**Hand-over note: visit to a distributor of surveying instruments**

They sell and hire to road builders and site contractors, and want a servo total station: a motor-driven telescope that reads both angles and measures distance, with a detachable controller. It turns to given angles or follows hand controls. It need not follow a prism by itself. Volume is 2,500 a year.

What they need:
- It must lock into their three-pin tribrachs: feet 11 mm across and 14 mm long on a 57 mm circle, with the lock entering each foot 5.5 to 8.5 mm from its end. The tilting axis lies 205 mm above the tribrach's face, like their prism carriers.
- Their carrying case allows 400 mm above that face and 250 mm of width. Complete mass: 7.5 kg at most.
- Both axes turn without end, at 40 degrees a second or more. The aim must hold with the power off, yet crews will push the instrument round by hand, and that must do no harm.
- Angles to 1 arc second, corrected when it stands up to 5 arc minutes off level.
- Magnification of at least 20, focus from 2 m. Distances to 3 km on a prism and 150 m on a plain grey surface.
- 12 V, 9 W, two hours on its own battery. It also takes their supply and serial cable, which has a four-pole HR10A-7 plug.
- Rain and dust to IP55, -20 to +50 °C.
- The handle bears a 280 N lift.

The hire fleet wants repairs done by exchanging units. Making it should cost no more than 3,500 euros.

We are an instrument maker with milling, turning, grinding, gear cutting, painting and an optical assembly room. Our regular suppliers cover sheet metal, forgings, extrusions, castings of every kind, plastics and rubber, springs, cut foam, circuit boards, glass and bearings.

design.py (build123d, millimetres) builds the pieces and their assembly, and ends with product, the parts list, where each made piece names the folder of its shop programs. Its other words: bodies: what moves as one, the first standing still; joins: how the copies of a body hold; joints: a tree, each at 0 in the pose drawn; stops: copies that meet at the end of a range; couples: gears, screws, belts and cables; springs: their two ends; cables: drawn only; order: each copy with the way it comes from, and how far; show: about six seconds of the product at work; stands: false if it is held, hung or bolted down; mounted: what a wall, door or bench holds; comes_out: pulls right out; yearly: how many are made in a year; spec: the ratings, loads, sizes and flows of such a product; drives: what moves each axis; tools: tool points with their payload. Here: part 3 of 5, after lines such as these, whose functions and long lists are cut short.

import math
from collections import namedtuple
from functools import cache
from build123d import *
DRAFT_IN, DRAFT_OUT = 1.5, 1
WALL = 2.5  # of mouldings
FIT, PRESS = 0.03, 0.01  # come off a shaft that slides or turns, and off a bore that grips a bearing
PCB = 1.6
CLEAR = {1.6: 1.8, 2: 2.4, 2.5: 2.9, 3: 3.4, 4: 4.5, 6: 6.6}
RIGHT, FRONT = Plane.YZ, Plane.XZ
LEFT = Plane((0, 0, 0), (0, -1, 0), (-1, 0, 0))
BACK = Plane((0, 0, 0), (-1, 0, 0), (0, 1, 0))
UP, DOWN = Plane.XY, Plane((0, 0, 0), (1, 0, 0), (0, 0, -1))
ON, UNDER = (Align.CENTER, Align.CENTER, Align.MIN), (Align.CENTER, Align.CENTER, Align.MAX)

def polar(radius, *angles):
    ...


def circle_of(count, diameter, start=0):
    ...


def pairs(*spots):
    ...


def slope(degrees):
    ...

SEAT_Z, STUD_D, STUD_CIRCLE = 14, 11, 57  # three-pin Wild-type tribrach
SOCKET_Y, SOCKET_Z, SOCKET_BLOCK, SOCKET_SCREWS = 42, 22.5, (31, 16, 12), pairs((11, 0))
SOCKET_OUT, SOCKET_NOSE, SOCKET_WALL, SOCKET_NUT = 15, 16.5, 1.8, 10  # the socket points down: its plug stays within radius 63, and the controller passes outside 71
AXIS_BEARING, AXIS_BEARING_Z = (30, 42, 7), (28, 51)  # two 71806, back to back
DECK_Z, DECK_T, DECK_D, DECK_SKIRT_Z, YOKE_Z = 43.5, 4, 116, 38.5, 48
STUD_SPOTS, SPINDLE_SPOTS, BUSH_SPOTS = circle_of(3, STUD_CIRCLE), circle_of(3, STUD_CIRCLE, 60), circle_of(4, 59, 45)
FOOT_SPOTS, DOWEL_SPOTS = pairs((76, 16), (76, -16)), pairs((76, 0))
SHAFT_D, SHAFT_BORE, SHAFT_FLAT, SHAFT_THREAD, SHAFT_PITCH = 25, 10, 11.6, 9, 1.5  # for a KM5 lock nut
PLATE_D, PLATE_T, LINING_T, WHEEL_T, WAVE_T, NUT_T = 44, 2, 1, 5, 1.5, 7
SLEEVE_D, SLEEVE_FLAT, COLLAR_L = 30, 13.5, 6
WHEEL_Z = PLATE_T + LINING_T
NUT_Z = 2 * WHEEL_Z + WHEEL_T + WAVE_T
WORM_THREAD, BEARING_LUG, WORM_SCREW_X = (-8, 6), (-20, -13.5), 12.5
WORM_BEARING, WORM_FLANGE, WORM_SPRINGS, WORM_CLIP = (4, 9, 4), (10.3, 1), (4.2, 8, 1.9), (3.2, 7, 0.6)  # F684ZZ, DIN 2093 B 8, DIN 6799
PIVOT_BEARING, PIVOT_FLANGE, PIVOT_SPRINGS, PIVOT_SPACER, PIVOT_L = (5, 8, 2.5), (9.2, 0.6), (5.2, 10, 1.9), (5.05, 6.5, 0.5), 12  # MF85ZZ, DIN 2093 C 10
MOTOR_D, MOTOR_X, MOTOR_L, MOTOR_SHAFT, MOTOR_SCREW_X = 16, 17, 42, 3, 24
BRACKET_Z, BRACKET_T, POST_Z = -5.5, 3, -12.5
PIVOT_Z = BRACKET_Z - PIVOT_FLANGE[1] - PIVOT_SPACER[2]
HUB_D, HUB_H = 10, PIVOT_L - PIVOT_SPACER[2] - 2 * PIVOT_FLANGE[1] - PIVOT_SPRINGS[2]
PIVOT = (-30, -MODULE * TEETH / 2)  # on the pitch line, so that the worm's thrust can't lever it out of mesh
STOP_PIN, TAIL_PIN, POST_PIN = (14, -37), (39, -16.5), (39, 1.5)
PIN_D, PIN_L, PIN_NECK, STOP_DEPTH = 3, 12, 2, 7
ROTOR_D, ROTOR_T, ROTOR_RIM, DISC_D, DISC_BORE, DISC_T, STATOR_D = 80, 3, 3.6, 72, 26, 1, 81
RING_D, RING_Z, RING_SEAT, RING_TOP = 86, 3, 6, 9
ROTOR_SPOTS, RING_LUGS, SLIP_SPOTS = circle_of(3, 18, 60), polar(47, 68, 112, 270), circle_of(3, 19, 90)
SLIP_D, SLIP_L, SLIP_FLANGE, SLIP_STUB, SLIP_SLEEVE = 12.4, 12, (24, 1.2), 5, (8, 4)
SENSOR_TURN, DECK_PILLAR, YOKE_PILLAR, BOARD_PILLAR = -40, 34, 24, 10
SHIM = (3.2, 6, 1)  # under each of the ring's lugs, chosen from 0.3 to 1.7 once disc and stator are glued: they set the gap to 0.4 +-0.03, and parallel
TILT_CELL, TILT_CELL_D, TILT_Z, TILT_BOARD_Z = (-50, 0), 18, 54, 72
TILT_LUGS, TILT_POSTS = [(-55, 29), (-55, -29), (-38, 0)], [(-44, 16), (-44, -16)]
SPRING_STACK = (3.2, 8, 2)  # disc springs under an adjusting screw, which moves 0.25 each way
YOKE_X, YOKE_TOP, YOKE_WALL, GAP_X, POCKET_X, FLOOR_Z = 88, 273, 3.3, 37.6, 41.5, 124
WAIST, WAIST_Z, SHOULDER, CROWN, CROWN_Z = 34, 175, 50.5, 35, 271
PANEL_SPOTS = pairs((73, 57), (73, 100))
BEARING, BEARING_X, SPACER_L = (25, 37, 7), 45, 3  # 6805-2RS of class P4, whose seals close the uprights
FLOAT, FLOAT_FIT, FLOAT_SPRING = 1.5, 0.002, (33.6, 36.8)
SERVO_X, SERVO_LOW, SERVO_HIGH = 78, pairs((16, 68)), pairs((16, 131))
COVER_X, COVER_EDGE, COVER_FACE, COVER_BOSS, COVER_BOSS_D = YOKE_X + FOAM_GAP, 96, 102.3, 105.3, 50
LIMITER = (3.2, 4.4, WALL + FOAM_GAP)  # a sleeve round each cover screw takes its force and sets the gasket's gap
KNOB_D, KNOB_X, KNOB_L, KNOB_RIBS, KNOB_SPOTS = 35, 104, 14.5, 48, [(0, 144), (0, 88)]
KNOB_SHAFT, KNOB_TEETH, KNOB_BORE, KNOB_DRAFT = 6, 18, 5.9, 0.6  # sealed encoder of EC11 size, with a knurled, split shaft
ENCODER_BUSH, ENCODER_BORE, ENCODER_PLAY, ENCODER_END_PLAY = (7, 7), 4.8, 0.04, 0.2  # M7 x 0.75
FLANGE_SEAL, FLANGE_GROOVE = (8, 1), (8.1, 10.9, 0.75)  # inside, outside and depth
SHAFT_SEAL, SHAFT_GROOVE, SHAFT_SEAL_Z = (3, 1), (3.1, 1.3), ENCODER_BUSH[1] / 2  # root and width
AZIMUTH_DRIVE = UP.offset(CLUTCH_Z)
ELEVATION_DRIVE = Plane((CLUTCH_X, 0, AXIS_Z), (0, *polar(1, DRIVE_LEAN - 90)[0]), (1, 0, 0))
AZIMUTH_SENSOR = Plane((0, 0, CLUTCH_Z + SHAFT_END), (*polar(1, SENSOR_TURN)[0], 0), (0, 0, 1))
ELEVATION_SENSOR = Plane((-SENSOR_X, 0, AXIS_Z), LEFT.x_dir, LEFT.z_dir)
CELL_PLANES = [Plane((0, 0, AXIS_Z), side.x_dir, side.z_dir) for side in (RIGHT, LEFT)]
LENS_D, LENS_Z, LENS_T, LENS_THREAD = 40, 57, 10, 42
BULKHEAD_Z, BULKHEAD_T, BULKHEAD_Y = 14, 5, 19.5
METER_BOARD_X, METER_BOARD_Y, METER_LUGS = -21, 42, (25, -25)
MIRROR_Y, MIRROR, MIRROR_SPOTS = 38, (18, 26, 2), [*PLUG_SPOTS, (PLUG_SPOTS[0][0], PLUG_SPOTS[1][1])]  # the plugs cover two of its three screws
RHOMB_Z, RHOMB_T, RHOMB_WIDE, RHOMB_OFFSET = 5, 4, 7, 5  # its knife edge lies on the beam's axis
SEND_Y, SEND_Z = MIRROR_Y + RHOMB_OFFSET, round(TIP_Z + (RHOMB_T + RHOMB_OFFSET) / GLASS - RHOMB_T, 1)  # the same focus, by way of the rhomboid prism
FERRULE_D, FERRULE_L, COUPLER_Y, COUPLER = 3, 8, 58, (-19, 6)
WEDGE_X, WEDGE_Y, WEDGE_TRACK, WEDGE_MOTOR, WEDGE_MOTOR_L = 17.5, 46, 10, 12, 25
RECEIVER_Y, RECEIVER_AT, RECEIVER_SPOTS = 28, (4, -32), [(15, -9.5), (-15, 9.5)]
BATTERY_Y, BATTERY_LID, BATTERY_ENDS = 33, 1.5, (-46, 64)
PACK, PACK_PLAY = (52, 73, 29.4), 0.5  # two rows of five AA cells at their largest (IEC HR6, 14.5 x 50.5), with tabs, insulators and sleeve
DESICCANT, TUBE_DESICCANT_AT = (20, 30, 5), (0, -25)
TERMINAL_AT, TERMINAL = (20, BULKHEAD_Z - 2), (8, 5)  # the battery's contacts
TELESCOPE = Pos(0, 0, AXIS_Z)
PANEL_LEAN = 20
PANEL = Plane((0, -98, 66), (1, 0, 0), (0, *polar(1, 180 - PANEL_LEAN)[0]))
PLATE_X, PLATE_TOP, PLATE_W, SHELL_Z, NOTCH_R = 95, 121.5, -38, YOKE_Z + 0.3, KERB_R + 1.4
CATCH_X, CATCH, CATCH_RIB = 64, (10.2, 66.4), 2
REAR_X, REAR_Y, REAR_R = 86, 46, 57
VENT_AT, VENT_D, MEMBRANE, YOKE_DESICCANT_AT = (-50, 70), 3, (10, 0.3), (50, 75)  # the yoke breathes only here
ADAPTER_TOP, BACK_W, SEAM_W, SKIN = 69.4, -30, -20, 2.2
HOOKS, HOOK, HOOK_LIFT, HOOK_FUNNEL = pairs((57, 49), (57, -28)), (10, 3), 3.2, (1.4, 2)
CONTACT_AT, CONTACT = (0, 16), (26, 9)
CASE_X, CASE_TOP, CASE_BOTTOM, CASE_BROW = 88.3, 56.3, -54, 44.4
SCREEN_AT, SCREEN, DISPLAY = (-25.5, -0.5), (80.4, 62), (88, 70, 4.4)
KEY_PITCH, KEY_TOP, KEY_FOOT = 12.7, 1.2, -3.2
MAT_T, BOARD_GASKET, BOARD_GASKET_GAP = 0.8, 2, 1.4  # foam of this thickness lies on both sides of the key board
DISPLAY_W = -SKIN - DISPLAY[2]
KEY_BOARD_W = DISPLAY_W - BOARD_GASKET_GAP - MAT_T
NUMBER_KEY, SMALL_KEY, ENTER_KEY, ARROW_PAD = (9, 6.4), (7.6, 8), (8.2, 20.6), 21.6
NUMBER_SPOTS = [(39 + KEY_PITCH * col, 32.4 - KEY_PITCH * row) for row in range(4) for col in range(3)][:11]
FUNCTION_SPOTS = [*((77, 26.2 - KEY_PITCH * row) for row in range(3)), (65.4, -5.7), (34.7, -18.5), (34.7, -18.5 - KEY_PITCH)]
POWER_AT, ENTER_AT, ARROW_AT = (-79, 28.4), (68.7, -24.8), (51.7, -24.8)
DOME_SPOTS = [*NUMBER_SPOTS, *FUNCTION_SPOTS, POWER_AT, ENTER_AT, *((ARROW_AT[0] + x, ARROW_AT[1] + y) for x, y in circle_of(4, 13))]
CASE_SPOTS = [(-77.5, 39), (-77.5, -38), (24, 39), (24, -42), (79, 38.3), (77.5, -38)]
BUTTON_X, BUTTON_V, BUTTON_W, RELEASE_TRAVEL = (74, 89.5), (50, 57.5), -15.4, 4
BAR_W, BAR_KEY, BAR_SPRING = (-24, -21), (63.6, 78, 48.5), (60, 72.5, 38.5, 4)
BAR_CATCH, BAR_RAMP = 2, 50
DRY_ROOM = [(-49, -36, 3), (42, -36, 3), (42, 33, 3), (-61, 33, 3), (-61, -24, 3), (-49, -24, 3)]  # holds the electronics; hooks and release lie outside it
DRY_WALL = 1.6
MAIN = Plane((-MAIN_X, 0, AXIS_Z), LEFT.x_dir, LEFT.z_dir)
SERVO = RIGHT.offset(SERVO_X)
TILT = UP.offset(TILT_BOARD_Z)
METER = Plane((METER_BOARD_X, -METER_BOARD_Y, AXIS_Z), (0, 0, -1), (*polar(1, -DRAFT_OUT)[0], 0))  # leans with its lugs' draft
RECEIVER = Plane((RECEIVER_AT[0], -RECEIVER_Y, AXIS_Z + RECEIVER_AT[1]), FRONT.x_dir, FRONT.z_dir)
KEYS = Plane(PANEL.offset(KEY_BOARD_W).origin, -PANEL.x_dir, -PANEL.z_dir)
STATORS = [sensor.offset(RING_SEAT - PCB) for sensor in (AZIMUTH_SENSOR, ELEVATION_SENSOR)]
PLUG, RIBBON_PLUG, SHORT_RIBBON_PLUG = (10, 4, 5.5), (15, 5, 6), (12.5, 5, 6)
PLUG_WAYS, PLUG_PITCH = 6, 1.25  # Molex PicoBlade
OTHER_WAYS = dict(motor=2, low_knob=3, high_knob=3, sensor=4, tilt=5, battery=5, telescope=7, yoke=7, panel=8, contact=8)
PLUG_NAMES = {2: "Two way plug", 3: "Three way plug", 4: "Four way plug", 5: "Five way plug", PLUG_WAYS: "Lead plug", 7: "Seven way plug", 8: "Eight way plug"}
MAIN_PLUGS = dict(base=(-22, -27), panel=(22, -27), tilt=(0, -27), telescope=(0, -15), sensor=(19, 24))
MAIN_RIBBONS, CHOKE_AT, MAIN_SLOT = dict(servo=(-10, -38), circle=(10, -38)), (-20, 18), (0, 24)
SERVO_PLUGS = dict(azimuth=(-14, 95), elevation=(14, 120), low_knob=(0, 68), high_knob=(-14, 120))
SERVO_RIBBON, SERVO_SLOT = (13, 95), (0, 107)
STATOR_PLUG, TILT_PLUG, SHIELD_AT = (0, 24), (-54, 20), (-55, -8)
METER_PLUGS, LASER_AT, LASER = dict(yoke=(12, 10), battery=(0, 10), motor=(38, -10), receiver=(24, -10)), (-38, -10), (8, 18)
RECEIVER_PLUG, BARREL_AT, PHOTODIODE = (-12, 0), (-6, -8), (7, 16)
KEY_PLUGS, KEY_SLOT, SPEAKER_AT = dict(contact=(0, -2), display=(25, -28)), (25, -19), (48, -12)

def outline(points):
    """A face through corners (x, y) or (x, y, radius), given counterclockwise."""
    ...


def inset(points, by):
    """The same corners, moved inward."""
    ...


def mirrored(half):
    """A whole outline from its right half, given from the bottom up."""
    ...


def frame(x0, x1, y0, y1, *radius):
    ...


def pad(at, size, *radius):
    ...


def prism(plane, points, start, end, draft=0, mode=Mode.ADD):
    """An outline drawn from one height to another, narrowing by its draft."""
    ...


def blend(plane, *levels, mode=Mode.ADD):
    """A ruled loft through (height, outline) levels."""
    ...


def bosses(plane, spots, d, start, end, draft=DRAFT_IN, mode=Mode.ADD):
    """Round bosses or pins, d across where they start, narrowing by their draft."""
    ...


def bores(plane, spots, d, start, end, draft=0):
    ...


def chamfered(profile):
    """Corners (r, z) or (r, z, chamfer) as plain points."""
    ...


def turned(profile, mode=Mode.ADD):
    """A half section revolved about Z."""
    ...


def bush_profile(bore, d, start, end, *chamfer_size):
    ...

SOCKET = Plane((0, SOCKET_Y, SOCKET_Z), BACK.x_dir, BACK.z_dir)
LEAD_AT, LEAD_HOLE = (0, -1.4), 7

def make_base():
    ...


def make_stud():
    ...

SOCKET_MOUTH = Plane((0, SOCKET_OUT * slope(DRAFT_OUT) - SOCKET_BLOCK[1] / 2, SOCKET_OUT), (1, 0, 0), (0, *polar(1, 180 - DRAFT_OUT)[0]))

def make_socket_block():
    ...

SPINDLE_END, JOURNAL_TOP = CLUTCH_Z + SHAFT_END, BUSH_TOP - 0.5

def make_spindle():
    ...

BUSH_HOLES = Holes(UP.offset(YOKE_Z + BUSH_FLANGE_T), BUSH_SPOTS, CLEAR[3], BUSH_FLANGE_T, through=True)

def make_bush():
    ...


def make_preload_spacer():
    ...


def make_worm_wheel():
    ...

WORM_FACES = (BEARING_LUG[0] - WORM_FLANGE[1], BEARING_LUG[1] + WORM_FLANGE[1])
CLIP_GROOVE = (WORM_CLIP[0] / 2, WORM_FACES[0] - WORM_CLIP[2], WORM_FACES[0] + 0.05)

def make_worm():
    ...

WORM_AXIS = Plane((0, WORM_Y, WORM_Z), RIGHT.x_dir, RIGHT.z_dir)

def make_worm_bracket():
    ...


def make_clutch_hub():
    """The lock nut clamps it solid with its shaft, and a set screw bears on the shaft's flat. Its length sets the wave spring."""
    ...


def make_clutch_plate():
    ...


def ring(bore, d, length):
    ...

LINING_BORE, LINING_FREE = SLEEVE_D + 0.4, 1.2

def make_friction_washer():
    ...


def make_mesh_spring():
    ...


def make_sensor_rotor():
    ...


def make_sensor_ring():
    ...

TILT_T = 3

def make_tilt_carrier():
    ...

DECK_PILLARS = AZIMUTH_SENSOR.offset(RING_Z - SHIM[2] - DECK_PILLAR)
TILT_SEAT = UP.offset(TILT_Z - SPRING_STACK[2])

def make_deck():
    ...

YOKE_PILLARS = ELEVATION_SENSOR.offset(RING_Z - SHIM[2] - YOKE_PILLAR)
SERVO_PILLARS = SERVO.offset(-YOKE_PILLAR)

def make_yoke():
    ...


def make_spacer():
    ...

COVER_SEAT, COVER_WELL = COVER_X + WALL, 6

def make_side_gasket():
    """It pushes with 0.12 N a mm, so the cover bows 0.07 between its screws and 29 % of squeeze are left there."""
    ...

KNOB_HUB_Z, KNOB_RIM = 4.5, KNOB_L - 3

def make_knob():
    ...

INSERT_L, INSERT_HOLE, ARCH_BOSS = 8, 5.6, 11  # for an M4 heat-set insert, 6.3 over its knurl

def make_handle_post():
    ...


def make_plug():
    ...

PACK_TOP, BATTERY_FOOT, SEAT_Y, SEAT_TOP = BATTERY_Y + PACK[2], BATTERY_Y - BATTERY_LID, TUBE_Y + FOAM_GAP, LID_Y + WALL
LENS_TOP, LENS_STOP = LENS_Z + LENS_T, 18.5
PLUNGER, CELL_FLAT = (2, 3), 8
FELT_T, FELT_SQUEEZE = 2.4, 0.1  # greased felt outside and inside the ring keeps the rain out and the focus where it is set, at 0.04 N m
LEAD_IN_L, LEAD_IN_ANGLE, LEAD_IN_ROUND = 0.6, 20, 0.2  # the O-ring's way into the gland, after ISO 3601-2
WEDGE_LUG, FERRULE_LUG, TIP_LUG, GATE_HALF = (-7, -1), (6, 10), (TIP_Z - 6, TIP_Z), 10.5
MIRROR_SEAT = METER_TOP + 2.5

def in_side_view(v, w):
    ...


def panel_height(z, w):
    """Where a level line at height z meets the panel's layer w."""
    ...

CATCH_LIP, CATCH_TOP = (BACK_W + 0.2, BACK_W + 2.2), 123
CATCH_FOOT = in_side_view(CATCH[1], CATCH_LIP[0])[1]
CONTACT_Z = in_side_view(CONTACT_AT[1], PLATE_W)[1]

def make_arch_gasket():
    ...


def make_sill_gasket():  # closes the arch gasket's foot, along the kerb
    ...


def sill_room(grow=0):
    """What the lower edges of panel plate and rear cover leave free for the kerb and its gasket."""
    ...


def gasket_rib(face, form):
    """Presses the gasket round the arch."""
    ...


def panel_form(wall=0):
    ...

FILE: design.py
def catch_window(x, foot=CATCH_FOOT - 0.3):
    """The room behind a catch's lip, between its ribs."""
    with BuildPart() as window:
        prism(FRONT, frame(x - CATCH[0] / 2 + CATCH_RIB - 0.15, x + CATCH[0] / 2 - CATCH_RIB + 0.15, foot, CATCH_TOP + 1), WAIST, 60, 0.7)
        split(bisect_by=PANEL.offset(CATCH_LIP[0]), keep=Keep.BOTTOM)
    return window.part


def make_panel_plate():
    crest = (in_side_view(panel_height(CATCH_TOP, CATCH_LIP[1]), CATCH_LIP[1])[0], CATCH_TOP)
    catch = [in_side_view(CATCH[1], CATCH_LIP[1]), in_side_view(CATCH[1], PLATE_W - 0.5), (-WAIST, PLATE_TOP - 1), (-WAIST, CATCH_TOP + 0.2), crest]
    with BuildPart() as plate:
        add(panel_form())
        add(panel_form(WALL), mode=Mode.SUBTRACT)
        add(gasket_rib(FRONT, panel_form(WALL / 2)))
        for x, z in PANEL_SPOTS:
            with BuildPart():
                bosses(FRONT, [(x, z)], 8, WAIST, 70, -0.5)
                split(bisect_by=PANEL.offset(PLATE_W - 1), keep=Keep.BOTTOM)
        bores(FRONT, PANEL_SPOTS, CLEAR[4], WAIST, 70, -0.7)
        prism(FRONT, pad((0, CONTACT_Z), (CONTACT[0] - 4, CONTACT[1] - 2), 1), 45, 70, mode=Mode.SUBTRACT)
        add(sill_room(), mode=Mode.SUBTRACT)
        for x in (CATCH_X, -CATCH_X):
            with BuildPart():
                prism(RIGHT, catch, x - CATCH[0], x + CATCH[0])
                prism(FRONT, pad((x, PLATE_TOP), (CATCH[0] + 0.2, 20)), WAIST, 60, 0.7, Mode.INTERSECT)
                add(catch_window(x, 110), mode=Mode.SUBTRACT)
            add(catch_window(x), mode=Mode.SUBTRACT)
    return plate.part


REAR_SEAT = WAIST + WALL


def rear_form(wall=0):
    """Flat beside the arch, and round where it covers the horizontal circle."""
    with BuildPart() as form:
        prism(UP, frame(-YOKE_X, YOKE_X, WAIST, REAR_Y - wall), 40, 130)
        with Locations((0, 0, 40)):
            Cylinder(REAR_R - wall, 90, align=ON)
        prism(BACK, inset(frame(-REAR_X, REAR_X, SHELL_Z, PLATE_TOP, 4), wall), WAIST, 60, DRAFT_IN, Mode.INTERSECT)
        split(bisect_by=Plane((0, REAR_R - wall, 100 - wall / 3), (1, 0, 0), (0, 0.8, 0.6)), keep=Keep.BOTTOM)
    return form.part


def make_rear_cover():
    with BuildPart() as cover:
        add(rear_form())
        add(rear_form(WALL), mode=Mode.SUBTRACT)
        add(gasket_rib(BACK, rear_form(WALL / 2)))
        bosses(BACK, PANEL_SPOTS, COVER_WELL + 3.4, WAIST, REAR_Y - 1, -DRAFT_OUT)
        bores(BACK, PANEL_SPOTS, COVER_WELL, REAR_SEAT, REAR_Y + 1, -DRAFT_OUT)
        bores(BACK, PANEL_SPOTS, CLEAR[3], WAIST, REAR_SEAT)
        bores(BACK, [VENT_AT], VENT_D, REAR_Y - WALL, REAR_Y)
        add(sill_room(), mode=Mode.SUBTRACT)
    return cover.part


ADAPTER = mirrored([(83, -42, 6), (86.3, 54, 30), (83.8, ADAPTER_TOP, 4)])
ADAPTER_SEAT = -35
ADAPTER_SPOTS = [(x, panel_height(z, ADAPTER_SEAT)) for x, z in PANEL_SPOTS]
ADAPTER_SLOTS, ADAPTER_SLOT, ADAPTER_TABS, ADAPTER_TAB = pairs((55, 57)), (30, 4.6), pairs((46.5, 64.5)), (13.4, 5)
ADAPTER_NOTCHES = [frame(x - 1.35, x + 1.35, CATCH[1] - 0.1, ADAPTER_TOP + 2) for x, _ in pairs(*((CATCH_X + side * (CATCH[0] - CATCH_RIB) / 2, 0) for side in (-1, 1)))]
GRILLE, SPEAKER = (-SPEAKER_AT[0], SPEAKER_AT[1]), (16, 4)
TOE_W = (BACK_W + SKIN + 0.2, BAR_W[0] - 0.4)


def make_adapter():
    with BuildPart() as adapter:
        prism(UP, ADAPTER, PLATE_W, BACK_W, DRAFT_IN)
        prism(UP, inset(ADAPTER, SKIN), PLATE_W, BACK_W - SKIN, DRAFT_IN, Mode.SUBTRACT)
        for spot in ADAPTER_SLOTS:
            prism(UP, inset(pad(spot, ADAPTER_SLOT, 0.5), -1.8), BACK_W - 1, BACK_W - 4, DRAFT_IN)
            prism(UP, pad(spot, ADAPTER_SLOT, 0.6), BACK_W, BACK_W - 2, DRAFT_IN, Mode.SUBTRACT)
        for spot in ADAPTER_TABS:
            prism(UP, pad(spot, ADAPTER_TAB, 0.8), BACK_W, BACK_W + 1.7, 5)
        for x, v in ADAPTER_SPOTS:  # upright seats for the screws that go into the yoke
            prism(UP, pad((x, v - 0.9), (10, 12), 4.5), BACK_W - 1, PLATE_W, DRAFT_OUT)
            with BuildPart(mode=Mode.SUBTRACT):
                prism(UP, pad((x, v - 0.9), (6.8, 8.8), 3.2), BACK_W, PLATE_W, DRAFT_OUT)
                split(bisect_by=Plane((x, v, ADAPTER_SEAT), (1, 0, 0), (0, *polar(1, 90 + PANEL_LEAN)[0])))
            prism(UP, pad((x, v + 0.5), (3.6, 5.2), 1.7), BACK_W, PLATE_W, 0.7, Mode.SUBTRACT)
        for x, v in HOOKS:
            prism(UP, pad((x, v + HOOK[1] / 2), HOOK), BACK_W - SKIN, BACK_W, mode=Mode.SUBTRACT)
            prism(RIGHT, [(v - HOOK[1], BACK_W), (v, BACK_W), (v, TOE_W[0]), (v + HOOK[1], TOE_W[0]), (v + HOOK[1] - 0.6, TOE_W[1]), (v - HOOK[1] + 0.3, TOE_W[1])], x - HOOK[0] / 2, x + HOOK[0] / 2)
        for notch in ADAPTER_NOTCHES:
            prism(UP, notch, BACK_W, PLATE_W, 0.7, Mode.SUBTRACT)
        prism(UP, pad(CONTACT_AT, (CONTACT[0] + 0.2, CONTACT[1] + 0.2)), BACK_W - SKIN, BACK_W, mode=Mode.SUBTRACT)
        bores(UP, [GRILLE], SPEAKER[0] - 2, BACK_W - SKIN, BACK_W)
    return adapter.part


# ================================================================ controller
# It takes its power from the instrument and keeps its jobs in flash memory. Its processor is a small one
# The keymat is bonded to the board. A wall round the display presses a foam gasket onto the mat, and the display is glued to its window all round: that seals the front.
# A wall in the back shell and a second gasket seal the back. What gets between the shells drains at the hooks.
CASE_SEAT, CASE_WELL = KEY_BOARD_W - PCB - 2, 5
GRILLE_HOLES = [(GRILLE[0] + x, GRILLE[1] + y) for x, y in [(0, 0), *circle_of(6, 9)]]
KEY_HOLES = [*((spot, NUMBER_KEY) for spot in NUMBER_SPOTS), *((spot, SMALL_KEY) for spot in (*FUNCTION_SPOTS, POWER_AT)), (ENTER_AT, ENTER_KEY)]
BUTTON_NOTCH = frame(BUTTON_X[0] - 0.1, 100, BUTTON_V[0] - 0.2, 70)


def case_outline(top=CASE_TOP):
    return mirrored([(0, CASE_BOTTOM, 400), (CASE_X - 3.3, -47.5, 7), (CASE_X, 0, 300), (CASE_X, top, 7)])


def front_form(wall=0):
    with BuildPart() as form:
        blend(UP, (SEAM_W, inset(case_outline(CASE_TOP - wall / 6), wall)), (-wall, inset(case_outline(CASE_BROW + 1.2 + wall * 0.4), wall + 0.6)))
        fillet(form.faces().sort_by(Axis.Z)[-1].edges(), 3.2 - wall)
    return form.part


DISPLAY_EDGE, SCREEN_WALL, CUSHION = pad(SCREEN_AT, DISPLAY, 1), (0.5, 1.9), 12
SCREEN_SEAL = [inset(DISPLAY_EDGE, -2.6), [(SCREEN_AT[0] + x, SCREEN_AT[1] + y, 1) for x, y in chamfered(pad((0, 0), DISPLAY, CUSHION))]]


def make_screen_gasket():
    """Its corners cushion the display, and take up 0.2 either way in its thickness."""
    with BuildPart() as gasket:
        prism(UP, SCREEN_SEAL[0], 0, BOARD_GASKET)
        prism(UP, SCREEN_SEAL[1], 0, BOARD_GASKET, mode=Mode.SUBTRACT)
    return gasket.part


def make_front_shell():
    with BuildPart() as posts:
        bosses(UP, CASE_SPOTS, 5, KEY_BOARD_W, 0, -DRAFT_OUT)
        prism(UP, frame(60, 61.6, 43.6, 50), BAR_W[1] + 0.2, 0, -0.5)  # keeps the release down
        with BuildPart(mode=Mode.INTERSECT):
            add(front_form(SKIN / 2))
            prism(UP, frame(50, 70, 40, 52), SEAM_W - 3, SEAM_W)
    with BuildPart() as shell:
        add(front_form())
        add(front_form(SKIN), mode=Mode.SUBTRACT)
        add(posts.part)
        with BuildPart():
            prism(UP, inset(DISPLAY_EDGE, -SCREEN_WALL[1]), -SKIN, DISPLAY_W, 0.6)
            prism(UP, inset(DISPLAY_EDGE, -SCREEN_WALL[0]), -SKIN, DISPLAY_W, -0.6, Mode.SUBTRACT)
        bores(UP, CASE_SPOTS, 1.7, KEY_BOARD_W, -SKIN)
        window = pad(SCREEN_AT, SCREEN, 0.6)
        blend(UP, (-SKIN, window), (-1.5, window), (0, inset(window, -2.5)), mode=Mode.SUBTRACT)
        prism(UP, frame(-95, POWER_AT[0] + 5.2, POWER_AT[1] - 5.4, POWER_AT[1] + 5.4, 2), 0, -0.6, 10, Mode.SUBTRACT)
        for spot, size in KEY_HOLES:
            prism(UP, inset(pad(spot, size, 1.8), -0.25), -SKIN, 0, mode=Mode.SUBTRACT)
        bores(UP, [ARROW_AT], ARROW_PAD + 0.5, -SKIN, 0)
        prism(UP, BUTTON_NOTCH, BUTTON_W + 0.2, SEAM_W, -DRAFT_OUT, Mode.SUBTRACT)
    return shell.part


def back_form(wall=0):
    with BuildPart() as form:
        prism(UP, inset(case_outline(), wall), SEAM_W, BACK_W + wall, 3)
        fillet(form.faces().sort_by(Axis.Z)[0].edges(), 2.8 - wall)
    return form.part


def hook_window(x, v):
    return frame(x - HOOK[0] / 2 - 0.2, x + HOOK[0] / 2 + 0.2, v - 2 * HOOK_LIFT, v)


def hook_funnels(mode=Mode.ADD):
    """Lead the adapter's hooks into their windows."""
    for spot in HOOKS:
        blend(UP, (BACK_W, inset(hook_window(*spot), -HOOK_FUNNEL[0])), (BACK_W + HOOK_FUNNEL[1], hook_window(*spot)), mode=mode)


DRY_TOP = KEY_BOARD_W - PCB - BOARD_GASKET_GAP
DRY_SEAL = [inset(DRY_ROOM, by) for by in (-0.7, DRY_WALL + 0.7)]


def make_board_gasket():
    with BuildPart() as gasket:
        prism(UP, DRY_SEAL[0], 0, BOARD_GASKET)
        prism(UP, DRY_SEAL[1], 0, BOARD_GASKET, mode=Mode.SUBTRACT)
    return gasket.part


def make_back_shell():
    floor, (_, spring_end, spring_v, spring_d) = BACK_W + SKIN, BAR_SPRING
    with BuildPart() as shell:
        add(back_form())
        add(back_form(SKIN), mode=Mode.SUBTRACT)
        prism(UP, DRY_ROOM, floor, DRY_TOP, 0.6)
        prism(UP, inset(DRY_ROOM, DRY_WALL), floor, DRY_TOP, -0.6, Mode.SUBTRACT)
        bosses(UP, CASE_SPOTS, CASE_WELL + 3.2, floor, KEY_BOARD_W - PCB, 0.7)
        bores(UP, CASE_SPOTS, CASE_WELL, BACK_W, CASE_SEAT, 0.7)
        bores(UP, CASE_SPOTS, CLEAR[2], CASE_SEAT, KEY_BOARD_W)
        x0, x1, v = BAR_KEY
        prism(UP, frame(x0, x1, v - 1.25, v + 1.25, 0.5), floor, BAR_W[1])
        for x in (x0 + 2, x1 - 2):  # the release slides on these
            prism(UP, pad((x, v), (1.5, 5)), floor, BAR_W[0])
        prism(UP, frame(spring_end, spring_end + 1.5, spring_v - 3.6, spring_v + 3.6), floor, floor + spring_d + 1, 0.5)
        for side in (1, -1):  # a trough for the spring
            prism(UP, pad((spring_end - 3, spring_v + side * 2.9), (7, 1.3)), floor, floor + spring_d + 1, 0.5)
        for spot in HOOKS:
            prism(UP, hook_window(*spot), BACK_W, floor, mode=Mode.SUBTRACT)
        hook_funnels(Mode.SUBTRACT)
        prism(UP, pad(CONTACT_AT, (CONTACT[0] + 0.2, CONTACT[1] + 0.2)), BACK_W, floor, mode=Mode.SUBTRACT)
        duct_end = KEY_BOARD_W - PCB - SPEAKER[1]  # meets the speaker's own gasket
        bosses(UP, [GRILLE], SPEAKER[0] + 1, floor, duct_end, 0.7)
        bores(UP, [GRILLE], SPEAKER[0] - 2, duct_end, floor, 0.7)
        bores(UP, GRILLE_HOLES, 2.8, BACK_W, floor)
    return shell.part


BAR_V, BAR_FOOT = (42.8, 52.5), BACK_W + SKIN + 0.2


def make_release():
    hook_x, hook_v = HOOKS[0]
    with BuildPart() as release:
        prism(UP, frame(56, 80, *BAR_V), *BAR_W)
        tip, heel = hook_x + HOOK[0] / 2 - BAR_CATCH, hook_x + HOOK[0] / 2 + 0.1
        nose = [(tip, BAR_W[0]), (tip, BAR_FOOT + (heel - tip) * slope(BAR_RAMP)), (heel, BAR_FOOT), (heel + 2, BAR_FOOT), (heel + 2, BAR_W[0])]
        prism(FRONT, nose, -BAR_V[0], HOOK[1] + 0.2 - hook_v)  # the adapter's hook wedges it aside, and it springs back below the hook
        prism(UP, frame(56, BAR_SPRING[0], BAR_SPRING[2] - 2.2, BAR_V[0]), *BAR_W)
        prism(UP, frame(56.6, BAR_SPRING[0], BAR_SPRING[2] - 2.2, BAR_SPRING[2] + 2.2), BAR_W[0], BAR_FOOT)
        prism(UP, frame(BUTTON_X[0], 80, BUTTON_V[0], BAR_V[1]), BAR_W[1], SEAM_W + 0.2)
        button = [(BUTTON_X[0], BUTTON_V[0]), (BUTTON_X[1], BUTTON_V[0]), (BUTTON_X[1], BUTTON_V[1], 4), (BUTTON_X[0], BUTTON_V[1], 1)]
        prism(UP, button, SEAM_W + 0.2, BUTTON_W, DRAFT_OUT)
        bores(UP, [(BUTTON_X[0] + 2.6 + 2.6 * k, BUTTON_V[1]) for k in range(4)], 1.2, SEAM_W + 0.2, BUTTON_W, -DRAFT_OUT)
        x0, x1, v = BAR_KEY
        prism(UP, frame(x0 - RELEASE_TRAVEL, x1, v - 1.35, v + 1.35, 0.5), *BAR_W, mode=Mode.SUBTRACT)
    return release.part


RELEASE_SPRING = (BAR_SPRING[3], 0.4)


def make_release_spring():
    return ring(RELEASE_SPRING[0] - 2 * RELEASE_SPRING[1], RELEASE_SPRING[0], BAR_SPRING[1] - BAR_SPRING[0])


KEY_TRAVEL, MAT = 0.8, mirrored([(0, -47, 300), (82.3, -42.5, 5), (83.3, 43, 5)])
MAT_WINDOW = pad(SCREEN_AT, (72, 54), 3)
# Each key stands on a web at 45 degrees, in silicone of 50 Shore A: it gives way at 2.3 N, and the force has halved when the pill touches.
PLUNGER_R, PILL_R, WEB_R, WEB_T, WEB_FOOT, COLLAR_R = 2.2, 1.7, 3.4, 0.4, 0.5, 3.9
WEB_RISE, WEB_HIGH = WEB_R - PLUNGER_R, WEB_T * math.sqrt(2)
DOME = [(0, MAT_T), (COLLAR_R, MAT_T), (COLLAR_R - 0.1, WEB_FOOT + WEB_HIGH), (WEB_R, WEB_FOOT + WEB_HIGH), (PLUNGER_R, WEB_FOOT + WEB_HIGH + WEB_RISE),
        (PLUNGER_R - 0.1, KEY_FOOT - KEY_BOARD_W), (0, KEY_FOOT - KEY_BOARD_W)]
DOME_ROOM = [(0, 0), (WEB_R, 0), (WEB_R, WEB_FOOT), (PLUNGER_R, WEB_FOOT + WEB_RISE), (PILL_R, WEB_FOOT + WEB_RISE), (PILL_R - 0.1, KEY_TRAVEL), (0, KEY_TRAVEL)]  # round a pill, printed with carbon
AIR_WAY, AIR_X = (1.2, 0.3), (-50, 29)  # grooves under the mat let each dome's air out to the display's room
AIR_ROWS = {round(v): x for x, v in sorted(DOME_SPOTS) if x > 0}
AIR_WAYS = [*((AIR_X[1], x, v, v) for v, x in AIR_ROWS.items()), (AIR_X[1], AIR_X[1], min(AIR_ROWS), max(AIR_ROWS)), (0, AIR_X[1], 1, 1),
            (POWER_AT[0], AIR_X[0], POWER_AT[1], POWER_AT[1]), (AIR_X[0], AIR_X[0], 0, POWER_AT[1])]


def make_keymat():
    with BuildPart() as dome:
        turned(DOME)
    with BuildPart() as room:
        turned(DOME_ROOM)
    with BuildPart() as mat:
        prism(UP, MAT, KEY_BOARD_W, KEY_BOARD_W + MAT_T)
        prism(UP, MAT_WINDOW, KEY_BOARD_W, KEY_BOARD_W + MAT_T, mode=Mode.SUBTRACT)
        bores(UP, CASE_SPOTS, 5, KEY_BOARD_W, KEY_BOARD_W + MAT_T)
        for way in AIR_WAYS:
            half = AIR_WAY[0] / 2
            prism(UP, frame(way[0] - half, way[1] + half, way[2] - half, way[3] + half), KEY_BOARD_W, KEY_BOARD_W + AIR_WAY[1], mode=Mode.SUBTRACT)
        with Locations(UP.offset(KEY_BOARD_W)), Locations(*DOME_SPOTS):
            add(dome.part)
            add(room.part, mode=Mode.SUBTRACT)
    return mat.part


KEY_FLANGE = -SKIN - 0.1


def key_cap(size):
    with BuildPart() as cap:
        prism(UP, pad((0, 0), size, 1.8), KEY_FLANGE, KEY_TOP, DRAFT_IN)
        fillet(cap.faces().sort_by(Axis.Z)[-1].edges(), 0.9)
        prism(UP, inset(pad((0, 0), size, 1.8), -0.8), KEY_FOOT, KEY_FLANGE)
    return cap.part


def make_number_key():
    return key_cap(NUMBER_KEY)


def make_function_key():
    return key_cap(SMALL_KEY)


def make_enter_key():
    return key_cap(ENTER_KEY)


ROCKER_D, ROCKER_GAP = 3, 0.5  # the pad lands on its middle post and rocks there, so only one of its four pills can touch


def make_arrow_pad():
    r = ARROW_PAD / 2
    with BuildPart() as cap:
        revolve(FRONT * outline([(0, KEY_FOOT), (r + 0.8, KEY_FOOT), (r + 0.8, KEY_FLANGE), (r, KEY_FLANGE), (r - 0.1, KEY_TOP, 1), (3, KEY_TOP - 0.9, 12), (0, KEY_TOP - 0.9)]), Axis.Z)
        bosses(UP, [(0, 0)], ROCKER_D, KEY_FOOT, KEY_BOARD_W + MAT_T + ROCKER_GAP, 3)
    return cap.part


# ================================================================ boards
MAIN_BOARD = mirrored([(21, -52, 2), (21, -44, 1), (29, -42, 2), (42.5, 0, 8), (31.5, 38.5, 2), (22.3, 38.5, 1), (22.3, 48, 2)])
MAIN_CUTS = [pad((0, 0), (15, 15), 7.5), pad(MAIN_SLOT, (12, 6), 3)]
SERVO_BOARD = mirrored([(21.5, 63, 2), (21.5, 86, 1), (25, 90, 1), (25, 138, 2)])
SERVO_CUTS = [pad(SERVO_SLOT, (22, 8), 4)]
TILT_BOARD = [(-61, -26, 2), (-40, -26, 2), (-34, -16, 2), (-34, 16, 2), (-40, 26, 2), (-61, 26, 2)]
METER_BOARD = [(-48, -17, 2), (48, -17, 2), (48, 17, 2), (-10, 17, 1), (-10, 10.5, 1), (-22, 10.5, 1), (-22, 17, 1), (-48, 17, 2)]
METER_BOARD_SPOTS = [(y, 0) for y in METER_LUGS]
RECEIVER_BOARD = pad((0, 0), (39, 28), 2)
KEY_BOARD, KEY_CUTS, KEY_BOARD_SPOTS = MAT, [pad(KEY_SLOT, (16, 4), 2)], [(-x, v) for x, v in CASE_SPOTS]


def board(points, spots, hole, cuts=()):
    with BuildPart() as piece:
        prism(UP, points, 0, PCB)
        bores(UP, spots, hole, 0, PCB)
        for cut in cuts:
            prism(UP, cut, 0, PCB, mode=Mode.SUBTRACT)
    return piece.part


def make_main_board():
    return board(MAIN_BOARD, RING_LUGS, 3.2, MAIN_CUTS)


def make_servo_board():
    return board(SERVO_BOARD, SERVO_LOW + SERVO_HIGH, 3.2, SERVO_CUTS)


def make_tilt_board():
    return board(TILT_BOARD, TILT_POSTS, 2.7)


def make_meter_board():
    return board(METER_BOARD, METER_BOARD_SPOTS, 2.7)


def make_receiver_board():
    return board(RECEIVER_BOARD, RECEIVER_SPOTS, 2.7)


def make_key_board():
    return board(KEY_BOARD, KEY_BOARD_SPOTS, 2.4, KEY_CUTS)


def make_sensor_stator():
    return ring(DISC_BORE, STATOR_D, PCB)


def make_sensor_disc():
    return ring(DISC_BORE, DISC_D, DISC_T)


# ================================================================ bought parts
def revolved(profile, key=None):
    """A turned standard part; key is (across flats, top, depth) of its hexagon socket."""
    with BuildPart() as piece:
        turned(profile)
        if key:
            with BuildSketch(UP.offset(key[1])):
                RegularPolygon(key[0] / 2, 6, major_radius=False)
            extrude(amount=-key[2], mode=Mode.SUBTRACT)
    return piece.part


def shank(d, length):
    return [(0, -length), (d / 2, -length, 0.12 * d), (d / 2, 0)]


@cache
def socket_screw(d, length):
    head, key = {1.6: (3, 1.5), 2: (3.8, 1.5), 2.5: (4.5, 2), 3: (5.5, 2.5), 4: (7, 3)}[d]
    return revolved([*shank(d, length), (head / 2, 0), (head / 2, d, 0.1 * d), (0, d)], (key, d, 0.55 * d))


@cache
def button_screw(d, length):
    head, high, key = {2.5: (4.7, 1.3, 1.5), 3: (5.7, 1.65, 2)}[d]
    return revolved([*shank(d, length), (head / 2, 0), (head / 2, 0.15 * high), (0.455 * head, 0.4 * high), (0.22 * head, high), (0, high)], (key, high, 0.6 * high))


def countersunk_screw():
    return revolved([(0, -12), (2, -12, 0.48), (2, -2.48), (4.48, 0), (0, 0)], (2.5, 0, 1.8))


def tapping_screw():
    return revolved([(0, -9.5), (0.2, -9.5), (1.1, -7.74), (1.1, 0), (2.1, 0), (2.1, 1.06), (1.4, 1.83), (0, 1.83)], (1.5, 1.83, 1))


def set_screw(d, length):
    return revolved([*shank(d, length), (0, 0)], (d / 2, 0, 0.39 * length))


def rod(d, start, end, chamfer_size=0.2):
    return revolved([(0, start), (d / 2, start, chamfer_size), (d / 2, end, chamfer_size), (0, end)])


def necked_pin():
    """DIN 1469, the neck for a spring's loop at z = 0."""
    r, neck = PIN_D / 2, PIN_NECK / 2
    return revolved([(0, -8), (r, -8, 0.3), (r, -0.5), (neck, -0.5), (neck, 0.5), (r, 0.5), (r, 2, 0.3), (0, 2)])


def shoulder_screw():
    r = (PIVOT_BEARING[0] - FLOAT_FIT) / 2
    return revolved([(0, -PIVOT_L - 7), (2, -PIVOT_L - 7, 0.5), (2, -PIVOT_L), (r, -PIVOT_L), (r, 0), (4.5, 0), (4.5, 4, 0.4), (0, 4)], (2.5, 4, 2.2))


def ball_track(bore, d, wide, gap=0):
    """Where a bearing's rings meet."""
    r = bore / 2 + 0.16 * (d - bore) + gap
    return [(r, 0.3 * wide), (r + 0.15 * (d - bore), 0.5 * wide), (r, 0.7 * wide)]


def bearing_rings(bore, d, wide):
    track, groove = ball_track(bore, d, wide), ball_track(bore, d, wide, 0.02)
    return (revolved([(bore / 2, 0), (track[0][0], 0), *track, (track[0][0], wide), (bore / 2, wide)]),
            revolved([(groove[0][0], 0), (d / 2, 0, 0.3), (d / 2, wide, 0.3), (groove[0][0], wide), *groove[::-1]]))


def flanged_rings(size, flange):
    """The flange's outer face on z = 0; the shield lies 0.2 above it, sunk into the bearing."""
    (_, d, wide), (flange_d, thick), groove = size, flange, ball_track(*size, 0.02)
    shield, land = groove[0][0], d / 2 - 0.5
    return bearing_rings(*size)[0], revolved([(shield, 0.2), (land, 0.2), (land, 0), (flange_d / 2, 0), (flange_d / 2, thick), (d / 2, thick), (d / 2, wide, 0.15), (shield, wide), *groove[::-1]])


def disc_stack(bore, d, high):
    """Disc springs in series, which bear at both ends with their inner edges."""
    return revolved([(bore / 2, 0), (bore / 2 + 0.3, 0), (d / 2, 0.3), (d / 2, high - 0.3), (bore / 2 + 0.3, high), (bore / 2, high)])


def e_clip(groove, d, thick):
    with BuildPart() as clip:
        add(ring(groove, d, thick))
        prism(UP, frame(0, d, -0.44 * groove, 0.44 * groove), 0, thick, mode=Mode.SUBTRACT)
    return clip.part


def rhomboid():
    with BuildPart() as glass:
        corners = [(RHOMB_Z + RHOMB_T, MIRROR_Y), (RHOMB_Z + RHOMB_T, SEND_Y), (RHOMB_Z, SEND_Y + RHOMB_T), (RHOMB_Z, MIRROR_Y + RHOMB_T)]
        prism(RIGHT, corners, -RHOMB_WIDE / 2, RHOMB_WIDE / 2)
    return glass.part


def felt_ring(bore, d):
    return ring(bore, d + 2 * FELT_SQUEEZE, FELT_T)


def ball_plunger():
    """Its ball is drawn pressed in, the tip at z = 0."""
    d, length = PLUNGER[0] + PRESS, PLUNGER[1]
    return revolved([(0, -length), (d / 2, -length, 0.2), (d / 2, -0.4), (0.55, -0.4), (0.25, -0.05), (0, 0)])


def o_ring(bore, cord):
    with BuildPart() as seal:
        Torus((bore + cord) / 2, cord / 2)
    return seal.part


def lock_nut():
    with BuildPart() as nut:
        turned([(SHAFT_D / 2, 0), (19, 0), (19, NUT_T - 1.7), (16, NUT_T), (SHAFT_D / 2, NUT_T)])
        with PolarLocations(19, 4):
            Box(4, 5, NUT_T, align=ON, mode=Mode.SUBTRACT)
    return nut.part


def hexagon(flats, start, end):
    with BuildSketch(UP.offset(start)) as section:
        RegularPolygon(flats / 2, 6, major_radius=False)
    extrude(section.sketch, end - start)


def panel_nut(d, flats):
    with BuildPart() as nut:
        hexagon(flats, 0, 2)
        bores(UP, [(0, 0)], d, 0, 2)
    return nut.part


def pillar(length, stud):
    with BuildPart() as piece:
        hexagon(5.5, 0, length)
        turned([*shank(3, stud), (0, 0)])
        bores(UP, [(0, 0)], 3, length, length - 7)
    return piece.part


def flatted_shaft(d, start, end, flat, flat_from):
    with BuildPart() as shaft:
        add(rod(d, start, end))
        prism(UP, frame(flat, d, -d, d), flat_from, end, mode=Mode.SUBTRACT)
    return shaft.part

def knurled_shaft(end, knurl_from):
    """Its halves are drawn sprung in, as they sit in the knob."""
    r = KNOB_SHAFT / 2
    with BuildPart() as shaft:
        add(rod(ENCODER_BORE - ENCODER_PLAY, 0, knurl_from))
        turned(bush_profile(SHAFT_GROOVE[0], KNOB_SHAFT, SHAFT_SEAL_Z - SHAFT_GROOVE[1] / 2, SHAFT_SEAL_Z + SHAFT_GROOVE[1] / 2), Mode.SUBTRACT)
        add(rod(KNOB_SHAFT, ENCODER_BUSH[1] + ENCODER_END_PLAY, knurl_from))
        prism(UP, [polar(r - deep, 360 * (k + step) / KNOB_TEETH)[0] for k in range(KNOB_TEETH) for deep, step in ((0, -0.1), (0, 0.1), (0.3, 0.5))], knurl_from, end, KNOB_DRAFT)
        prism(UP, pad((0, 0), (2 * KNOB_SHAFT, 1)), knurl_from + 1, end, mode=Mode.SUBTRACT)
    return shaft.part


def gearmotor(d, length, shaft_d):
    """Its face at z = 0, gearhead, motor and encoder below."""
    r, gear = d / 2, -0.4 * length
    return revolved([(0, -length), (r - 0.5, -length, 0.5), (r - 0.5, 5 - length), (r - 0.1, 5 - length), (r - 0.1, gear), (r - 0.015, gear), (r - 0.015, 0, 0.4), (shaft_d / 2 + 0.02, 0), (shaft_d / 2 + 0.02, -5), (0, -5)])


def slip_ring():
    with BuildPart() as capsule:
        (flange, thick), r = SLIP_FLANGE, SLIP_STUB / 2 + 0.02
        turned([(r, 0), (flange / 2, 0), (flange / 2, thick), (SLIP_D / 2, thick), (SLIP_D / 2, SLIP_L + thick, 0.5), (0, SLIP_L + thick), (0, 4), (r, 4)])
        bores(UP, SLIP_SPOTS, CLEAR[2], 0, thick)
    return capsule.part


def knob_encoder():
    """Its flange on z = 0; the body is shut behind the bush."""
    d, length = ENCODER_BUSH
    with BuildPart() as encoder:
        prism(UP, pad((0, 0), (12, 12), 1), -6.5, 0)
        turned(bush_profile(*FLANGE_GROOVE[:2], -FLANGE_GROOVE[2], 0), Mode.SUBTRACT)
        add(ring(ENCODER_BORE, d, length))
        bores(UP, [(0, 0)], ENCODER_BORE, length - LEAD_IN_L, length, -LEAD_IN_ANGLE)
    return encoder.part


def block(size, *radius):
    with BuildPart() as piece:
        prism(UP, pad((0, 0), size, *radius), 0, size[2])
    return piece.part


def plug_size(ways):
    return (PLUG[0] + (ways - PLUG_WAYS) * PLUG_PITCH, *PLUG[1:])


def socket():
    """Hirose HR10A-7R-4SC, its flange on z = 0."""
    with BuildPart() as piece:
        turned([(0, -7), (4, -7), (4, 0), (5.5, 0), (5.5, 1.5), (4.4, 1.5), (4.4, 6, 0.3), (3.5, 6), (3.5, 1), (2.6, 1), (2.6, 5), (0, 5)])
        bores(UP, circle_of(4, 2.8, 45), 0.9, 2, 5)
    return piece.part


def cable_bush():
    r = LEAD_HOLE / 2
    return revolved([(r - 0.5, -4), (r, -4, 0.2), (r, 0), (r + 0.8, 0), (r + 0.8, 0.8), (r - 0.5, 0.8)])


def objective():
    with BuildPart() as lens:
        revolve(FRONT * outline([(0, 0), (LENS_D / 2, 0), (LENS_D / 2, LENS_T), (LENS_STOP - 0.3, LENS_T), (9, LENS_T + 1.8, 85), (0, LENS_T + 1.8)]), Axis.Z)
    return lens.part


def battery_pack():
    length, wide, high = PACK
    with BuildPart() as pack:
        prism(RIGHT, frame(-wide / 2, wide / 2, 0, high, high / 4), -length / 2, length / 2)
        prism(UP, pad(TERMINAL_AT, TERMINAL), 0, -BATTERY_LID)
    return pack.part


def battery_contact():
    """Its sprung pins are drawn pressed in."""
    with BuildPart() as piece:
        prism(UP, inset(pad((0, 0), TERMINAL, 0.5), -2), SEAT_Y - 2, SEAT_Y)
        prism(UP, pad((0, 0), TERMINAL), BULKHEAD_Y + 2, BATTERY_FOOT)
    return piece.part


def barrel(d, length):
    """A fibre-coupled laser or photodiode lying on its board in a clip."""
    with BuildPart() as piece:
        bosses(RIGHT, [(0, d / 2 + 0.5)], d, -length / 2, length / 2, 0)
        prism(UP, pad((0, 0), (length / 2, d * 0.7)), 0, d / 2)
    return piece.part


def choke():
    with BuildPart() as piece:
        revolve(FRONT * outline(frame(3, 9, 0, 8, 2.8)), Axis.Z)
    return piece.part


# ================================================================ assembly
def on(plane, spots=((0, 0),), z=0):
    return [plane.location * Pos(x, y, z) for x, y in spots]


def at(plane, x=0, y=0, z=0):
    return plane.location * Pos(x, y, z)


def carried(plane):
    """A plane of the telescope, in the instrument."""
    return Plane(TELESCOPE * plane.location)


DRIVES, SENSORS, SIDES = (AZIMUTH_DRIVE, ELEVATION_DRIVE), (AZIMUTH_SENSOR, ELEVATION_SENSOR), (RIGHT, LEFT)
WORMS = [Plane(drive.location * WORM_AXIS.location) for drive in DRIVES]
TUBE_UP, TUBE_DOWN, TUBE_FRONT, TUBE_BACK = (carried(plane) for plane in (UP, DOWN, FRONT, BACK))
WEDGE = Plane(TUBE_FRONT.location * Pos(WEDGE_X, WEDGE_LUG[1], WEDGE_Y) * Rot(-90, 0, 0))
FERRULE_ENDS = (WEDGE_LUG[1] - FERRULE_L, WEDGE_LUG[1] + 5)  # before and behind the wedge
SOCKET_FACE = Plane(SOCKET.location * SOCKET_MOUTH.location)
WORM_SEATS = [at(axis, z=z) * Rot(turn, 0, 0) for axis in WORMS for z, turn in zip(WORM_FACES, (0, 180))]
PIVOT_FACES = (BRACKET_Z - PIVOT_FLANGE[1], BRACKET_Z + HUB_H + PIVOT_FLANGE[1])
PIVOT_SEATS = [at(drive, *PIVOT, z) * Rot(turn, 0, 0) for drive in DRIVES for z, turn in zip(PIVOT_FACES, (0, 180))]
BEARING_PLANES = [plane.offset(BEARING_X + shift) for plane, shift in zip(CELL_PLANES, (0, FLOAT))]
ENCODER_X = COVER_FACE - WALL
SPRING_Z, STUB_END = BRACKET_Z - 3.6, 0.5
RELEASE_SPRING_W = BACK_W + SKIN + RELEASE_SPRING[0] / 2 + 0.1
BOARD_PLUGS = [(MAIN, MAIN_PLUGS), (SERVO, SERVO_PLUGS), *((stator, dict(main=STATOR_PLUG)) for stator in STATORS), (TILT, dict(main=TILT_PLUG)),
               (METER, METER_PLUGS), (RECEIVER, dict(meter=RECEIVER_PLUG)), (KEYS, KEY_PLUGS)]
PLUG_PLACES = {ways: [at(plane, *spot, PCB) for plane, plugs in BOARD_PLUGS for lead, spot in plugs.items() if OTHER_WAYS.get(lead, PLUG_WAYS) == ways] for ways in PLUG_NAMES}

if __name__ == "__main__":
    stud, socket_screws, worm, wheel, worm_bracket = make_stud(), button_screw(2.5, 16), make_worm(), make_worm_wheel(), make_worm_bracket()
    clutch_plate, lining, mesh_spring, nut, wave = make_clutch_plate(), make_friction_washer(), make_mesh_spring(), lock_nut(), ring(LINING_BORE, 37, WAVE_T)
    hub, hub_screw, sleeve, stack, plunger = make_clutch_hub(), set_screw(3, 5), ring(SLIP_STUB - 0.2, *SLIP_SLEEVE), ring(*SPRING_STACK), ball_plunger()
    rotor, disc, stator, sensor_ring, capsule = make_sensor_rotor(), make_sensor_disc(), make_sensor_stator(), make_sensor_ring(), slip_ring()
    spacer, gasket, sill_gasket, knob, post, plug = make_spacer(), make_side_gasket(), make_sill_gasket(), make_knob(), make_handle_post(), make_plug()
    number_key, function_key, dowel, pin, pivot = make_number_key(), make_function_key(), rod(PIN_D, 0, 8, 0.3), rod(PIN_D, 0, PIN_L, 0.3), shoulder_screw()
    (axis_inner, axis_outer), (inner, outer) = bearing_rings(*AXIS_BEARING), bearing_rings(*BEARING)
    (worm_inner, worm_outer), (pivot_inner, pivot_outer) = flanged_rings(WORM_BEARING, WORM_FLANGE), flanged_rings(PIVOT_BEARING, PIVOT_FLANGE)
    worm_springs, worm_clip, pivot_springs, pivot_spacer = disc_stack(*WORM_SPRINGS), e_clip(*WORM_CLIP), disc_stack(*PIVOT_SPRINGS), ring(*PIVOT_SPACER)
    shim, limiter, desiccant = ring(*SHIM), ring(*LIMITER), block(DESICCANT, 2)
    motor, motor_shaft, stub = gearmotor(MOTOR_D, MOTOR_L, MOTOR_SHAFT), flatted_shaft(MOTOR_SHAFT, -5, 8.5, 1, 1), rod(SLIP_STUB, STUB_END - RING_TOP, 4)
    encoder, encoder_shaft, encoder_nut = knob_encoder(), knurled_shaft(KNOB_X + KNOB_L - 2 - ENCODER_X, KNOB_X + KNOB_HUB_Z - ENCODER_X), panel_nut(ENCODER_BUSH[0], 10)
    flange_seal, shaft_seal = o_ring(*FLANGE_SEAL), o_ring(*SHAFT_SEAL)
    deck_pillar, yoke_pillar, board_pillar, insert = pillar(DECK_PILLAR, 5), pillar(YOKE_PILLAR, 5), pillar(BOARD_PILLAR, 10), revolved(bush_profile(4, INSERT_HOLE, -INSERT_L, 0))
    flat_screw, case_screw, worm_screw, motor_screw = countersunk_screw(), tapping_screw(), set_screw(2, 3), set_screw(3, 4)
    lead_plugs = {ways: block(plug_size(ways)) for ways in PLUG_NAMES}
    ribbon_plug, ferrule, spring_pin, arch_gasket = block(RIBBON_PLUG), rod(FERRULE_D, 0, FERRULE_L), necked_pin(), make_arch_gasket()
    assembly = Compound(children=[
        Location() * make_base(),  # Base-1
        *[place * stud for place in on(UP, STUD_SPOTS)],  # Stud
        Location() * make_spindle(),  # Spindle-1
        *[place * flat_screw for place in on(DOWN, [(x, -y) for x, y in SPINDLE_SPOTS], -SEAT_Z)],  # Spindle screw
        at(SOCKET, *LEAD_AT) * cable_bush(),  # Cable bush-1
        at(SOCKET) * make_socket_block(),  # Socket block-1
        at(SOCKET_FACE) * socket(),  # Socket-1
        at(SOCKET_FACE, z=-SOCKET_WALL - 2) * panel_nut(8, SOCKET_NUT),  # Socket nut-1
        *[place * socket_screws for place in on(SOCKET, SOCKET_SCREWS, SOCKET_BLOCK[2])],  # Socket screw
        *[Pos(0, 0, z) * axis_inner for z in AXIS_BEARING_Z],  # Axis bearing inner
        *[Pos(0, 0, z) * axis_outer for z in AXIS_BEARING_Z],  # Axis bearing outer
        Location() * make_preload_spacer(),  # Preload spacer-1
        Location() * make_bush(),  # Bush-1
        *[place * socket_screw(3, 10) for place in on(BUSH_HOLES.plane, BUSH_SPOTS)],  # Bush screw
        Location() * make_deck(),  # Deck-1
        *[place * dowel for place in on(UP, DOWEL_SPOTS, DECK_Z + 0.5)],  # Dowel
        *[place * socket_screw(4, 10) for place in on(DOWN, FOOT_SPOTS, -DECK_Z)],  # Deck screw
        Location() * make_yoke(),  # Yoke-1
        *[at(drive) * hub for drive in DRIVES],  # Clutch hub
        *[at(drive, SHAFT_FLAT + 5, 0, -COLLAR_L / 2) * Rot(0, 90, 0) * hub_screw for drive in DRIVES],  # Hub set screw
        *[at(drive, z=WHEEL_Z + WHEEL_T + LINING_T) * clutch_plate for drive in DRIVES],  # Clutch plate
        *[at(drive, z=z - (LINING_FREE - LINING_T) / 2) * lining for drive in DRIVES for z in (PLATE_T, WHEEL_Z + WHEEL_T)],  # Friction washer
        *[at(drive, z=WHEEL_Z) * wheel for drive in DRIVES],  # Worm wheel
        *[at(drive, z=NUT_Z - WAVE_T) * wave for drive in DRIVES],  # Wave spring
        *[place * nut for place in (*(at(drive, z=NUT_Z) for drive in DRIVES), at(BEARING_PLANES[1], z=BEARING[2] + SPACER_L))],  # Lock nut
        *[at(drive) * worm_bracket for drive in DRIVES],  # Worm bracket
        *[at(drive, *PIVOT, PIVOT_Z + PIVOT_L) * pivot for drive in DRIVES],  # Pivot screw
        *[at(drive, *PIVOT, PIVOT_Z) * pivot_spacer for drive in DRIVES],  # Pivot spacer
        *[place * pivot_inner for place in PIVOT_SEATS],  # Pivot bearing inner
        *[place * pivot_outer for place in PIVOT_SEATS],  # Pivot bearing outer
        *[at(drive, *PIVOT, PIVOT_FACES[1]) * pivot_springs for drive in DRIVES],  # Pivot springs
        *[at(drive, *STOP_PIN, PIVOT_Z - STOP_DEPTH) * pin for drive in DRIVES],  # Stop pin
        *[at(drive, *POST_PIN, SPRING_Z) * spring_pin for drive in DRIVES],  # Post pin
        *[at(drive, *TAIL_PIN, SPRING_Z) * Rot(180, 0, 0) * spring_pin for drive in DRIVES],  # Tail pin
        *[at(drive, TAIL_PIN[0], TAIL_PIN[1] - PIN_NECK / 2, SPRING_Z) * Rot(-90, 0, 0) * mesh_spring for drive in DRIVES],  # Mesh spring
        *[at(axis) * worm for axis in WORMS],  # Worm
        *[place * worm_inner for place in WORM_SEATS],  # Worm bearing inner
        *[place * worm_outer for place in WORM_SEATS],  # Worm bearing outer
        *[at(axis, z=WORM_FACES[1]) * worm_springs for axis in WORMS],  # Worm springs
        *[at(axis, z=CLIP_GROOVE[1]) * Rot(0, 0, -90) * worm_clip for axis in WORMS],  # Worm clip
        *[at(axis, 0, 4, WORM_SCREW_X) * Rot(-90, 0, 0) * worm_screw for axis in WORMS],  # Worm set screw
        *[at(axis, z=MOTOR_X) * Rot(180, 0, 0) * motor for axis in WORMS],  # Gearmotor
        *[at(axis, z=MOTOR_X) * Rot(180, 0, -90) * motor_shaft for axis in WORMS],  # Gearmotor shaft
        *[at(axis, 0, MOTOR_D / 2 + 4, MOTOR_SCREW_X) * Rot(-90, 0, 0) * motor_screw for axis in WORMS],  # Motor set screw
        *[place * rotor for place in (Pos(AZIMUTH_SENSOR.origin), at(ELEVATION_SENSOR))],  # Sensor rotor
        *[at(sensor, z=ROTOR_T) * disc for sensor in SENSORS],  # Sensor disc
        *[place * socket_screw(2.5, 8) for plane in (UP.offset(SPINDLE_END), ELEVATION_SENSOR) for place in on(plane, ROTOR_SPOTS, ROTOR_T)],  # Rotor screw
        *[at(sensor) * sensor_ring for sensor in SENSORS],  # Sensor ring
        *[at(plane) * stator for plane in STATORS],  # Sensor stator
        *[at(sensor, z=RING_TOP) * capsule for sensor in SENSORS],  # Slip ring
        *[at(sensor, z=RING_TOP) * stub for sensor in SENSORS],  # Slip ring rotor
        *[at(sensor, z=STUB_END) * sleeve for sensor in SENSORS],  # Slip ring sleeve
        *[place * socket_screw(2, 4) for sensor in SENSORS for place in on(sensor, SLIP_SPOTS, RING_TOP + SLIP_FLANGE[1])],  # Slip ring screw
        *[place * deck_pillar for place in on(DECK_PILLARS, RING_LUGS)],  # Deck pillar
        *[place * shim for sensor in SENSORS for place in on(sensor, RING_LUGS, RING_Z - SHIM[2])],  # Gap shim
        *[place * button_screw(3, 10) for place in on(AZIMUTH_SENSOR, RING_LUGS, RING_SEAT)],  # Ring screw
        *[place * yoke_pillar for place in on(YOKE_PILLARS, RING_LUGS) + on(SERVO_PILLARS, SERVO_HIGH)],  # Yoke pillar
        *[place * board_pillar for place in on(ELEVATION_SENSOR, RING_LUGS, RING_SEAT)],  # Board pillar
        Location() * make_tilt_carrier(),  # Tilt carrier-1
        *[place * stack for place in on(TILT_SEAT, TILT_LUGS) + on(TUBE_FRONT, MIRROR_SPOTS, MIRROR_SEAT)],  # Disc springs
        *[place * button_screw(3, 10) for place in on(UP, TILT_LUGS, TILT_Z + TILT_T)],  # Carrier screw
        Pos(TILT_CELL) * rod(TILT_CELL_D, TILT_Z + 2, TILT_BOARD_Z, 0.5),  # Tilt cell-1
        at(TILT) * make_tilt_board(),  # Tilt board-1
        at(TILT, *SHIELD_AT, PCB) * block((10, 22, 4), 1),  # Shield can-1
        *[place * button_screw(2.5, 6) for place in on(TILT, TILT_POSTS, PCB) + on(METER, METER_BOARD_SPOTS, PCB) + on(RECEIVER, RECEIVER_SPOTS, PCB)],  # Small board screw
        at(MAIN) * make_main_board(),  # Main board-1
        at(MAIN, *CHOKE_AT, PCB) * choke(),  # Choke-1
        at(SERVO) * make_servo_board(),  # Servo board-1
        *[place * button_screw(3, 6) for place in on(MAIN, RING_LUGS, PCB) + on(SERVO, SERVO_LOW + SERVO_HIGH, PCB)],  # Board screw
        *[place * lead_plugs[PLUG_WAYS] for place in PLUG_PLACES[PLUG_WAYS]],  # Lead plug
        *[place * lead_plugs[2] for place in PLUG_PLACES[2]],  # Two way plug
        *[place * lead_plugs[3] for place in PLUG_PLACES[3]],  # Three way plug
        *[place * lead_plugs[4] for place in PLUG_PLACES[4]],  # Four way plug
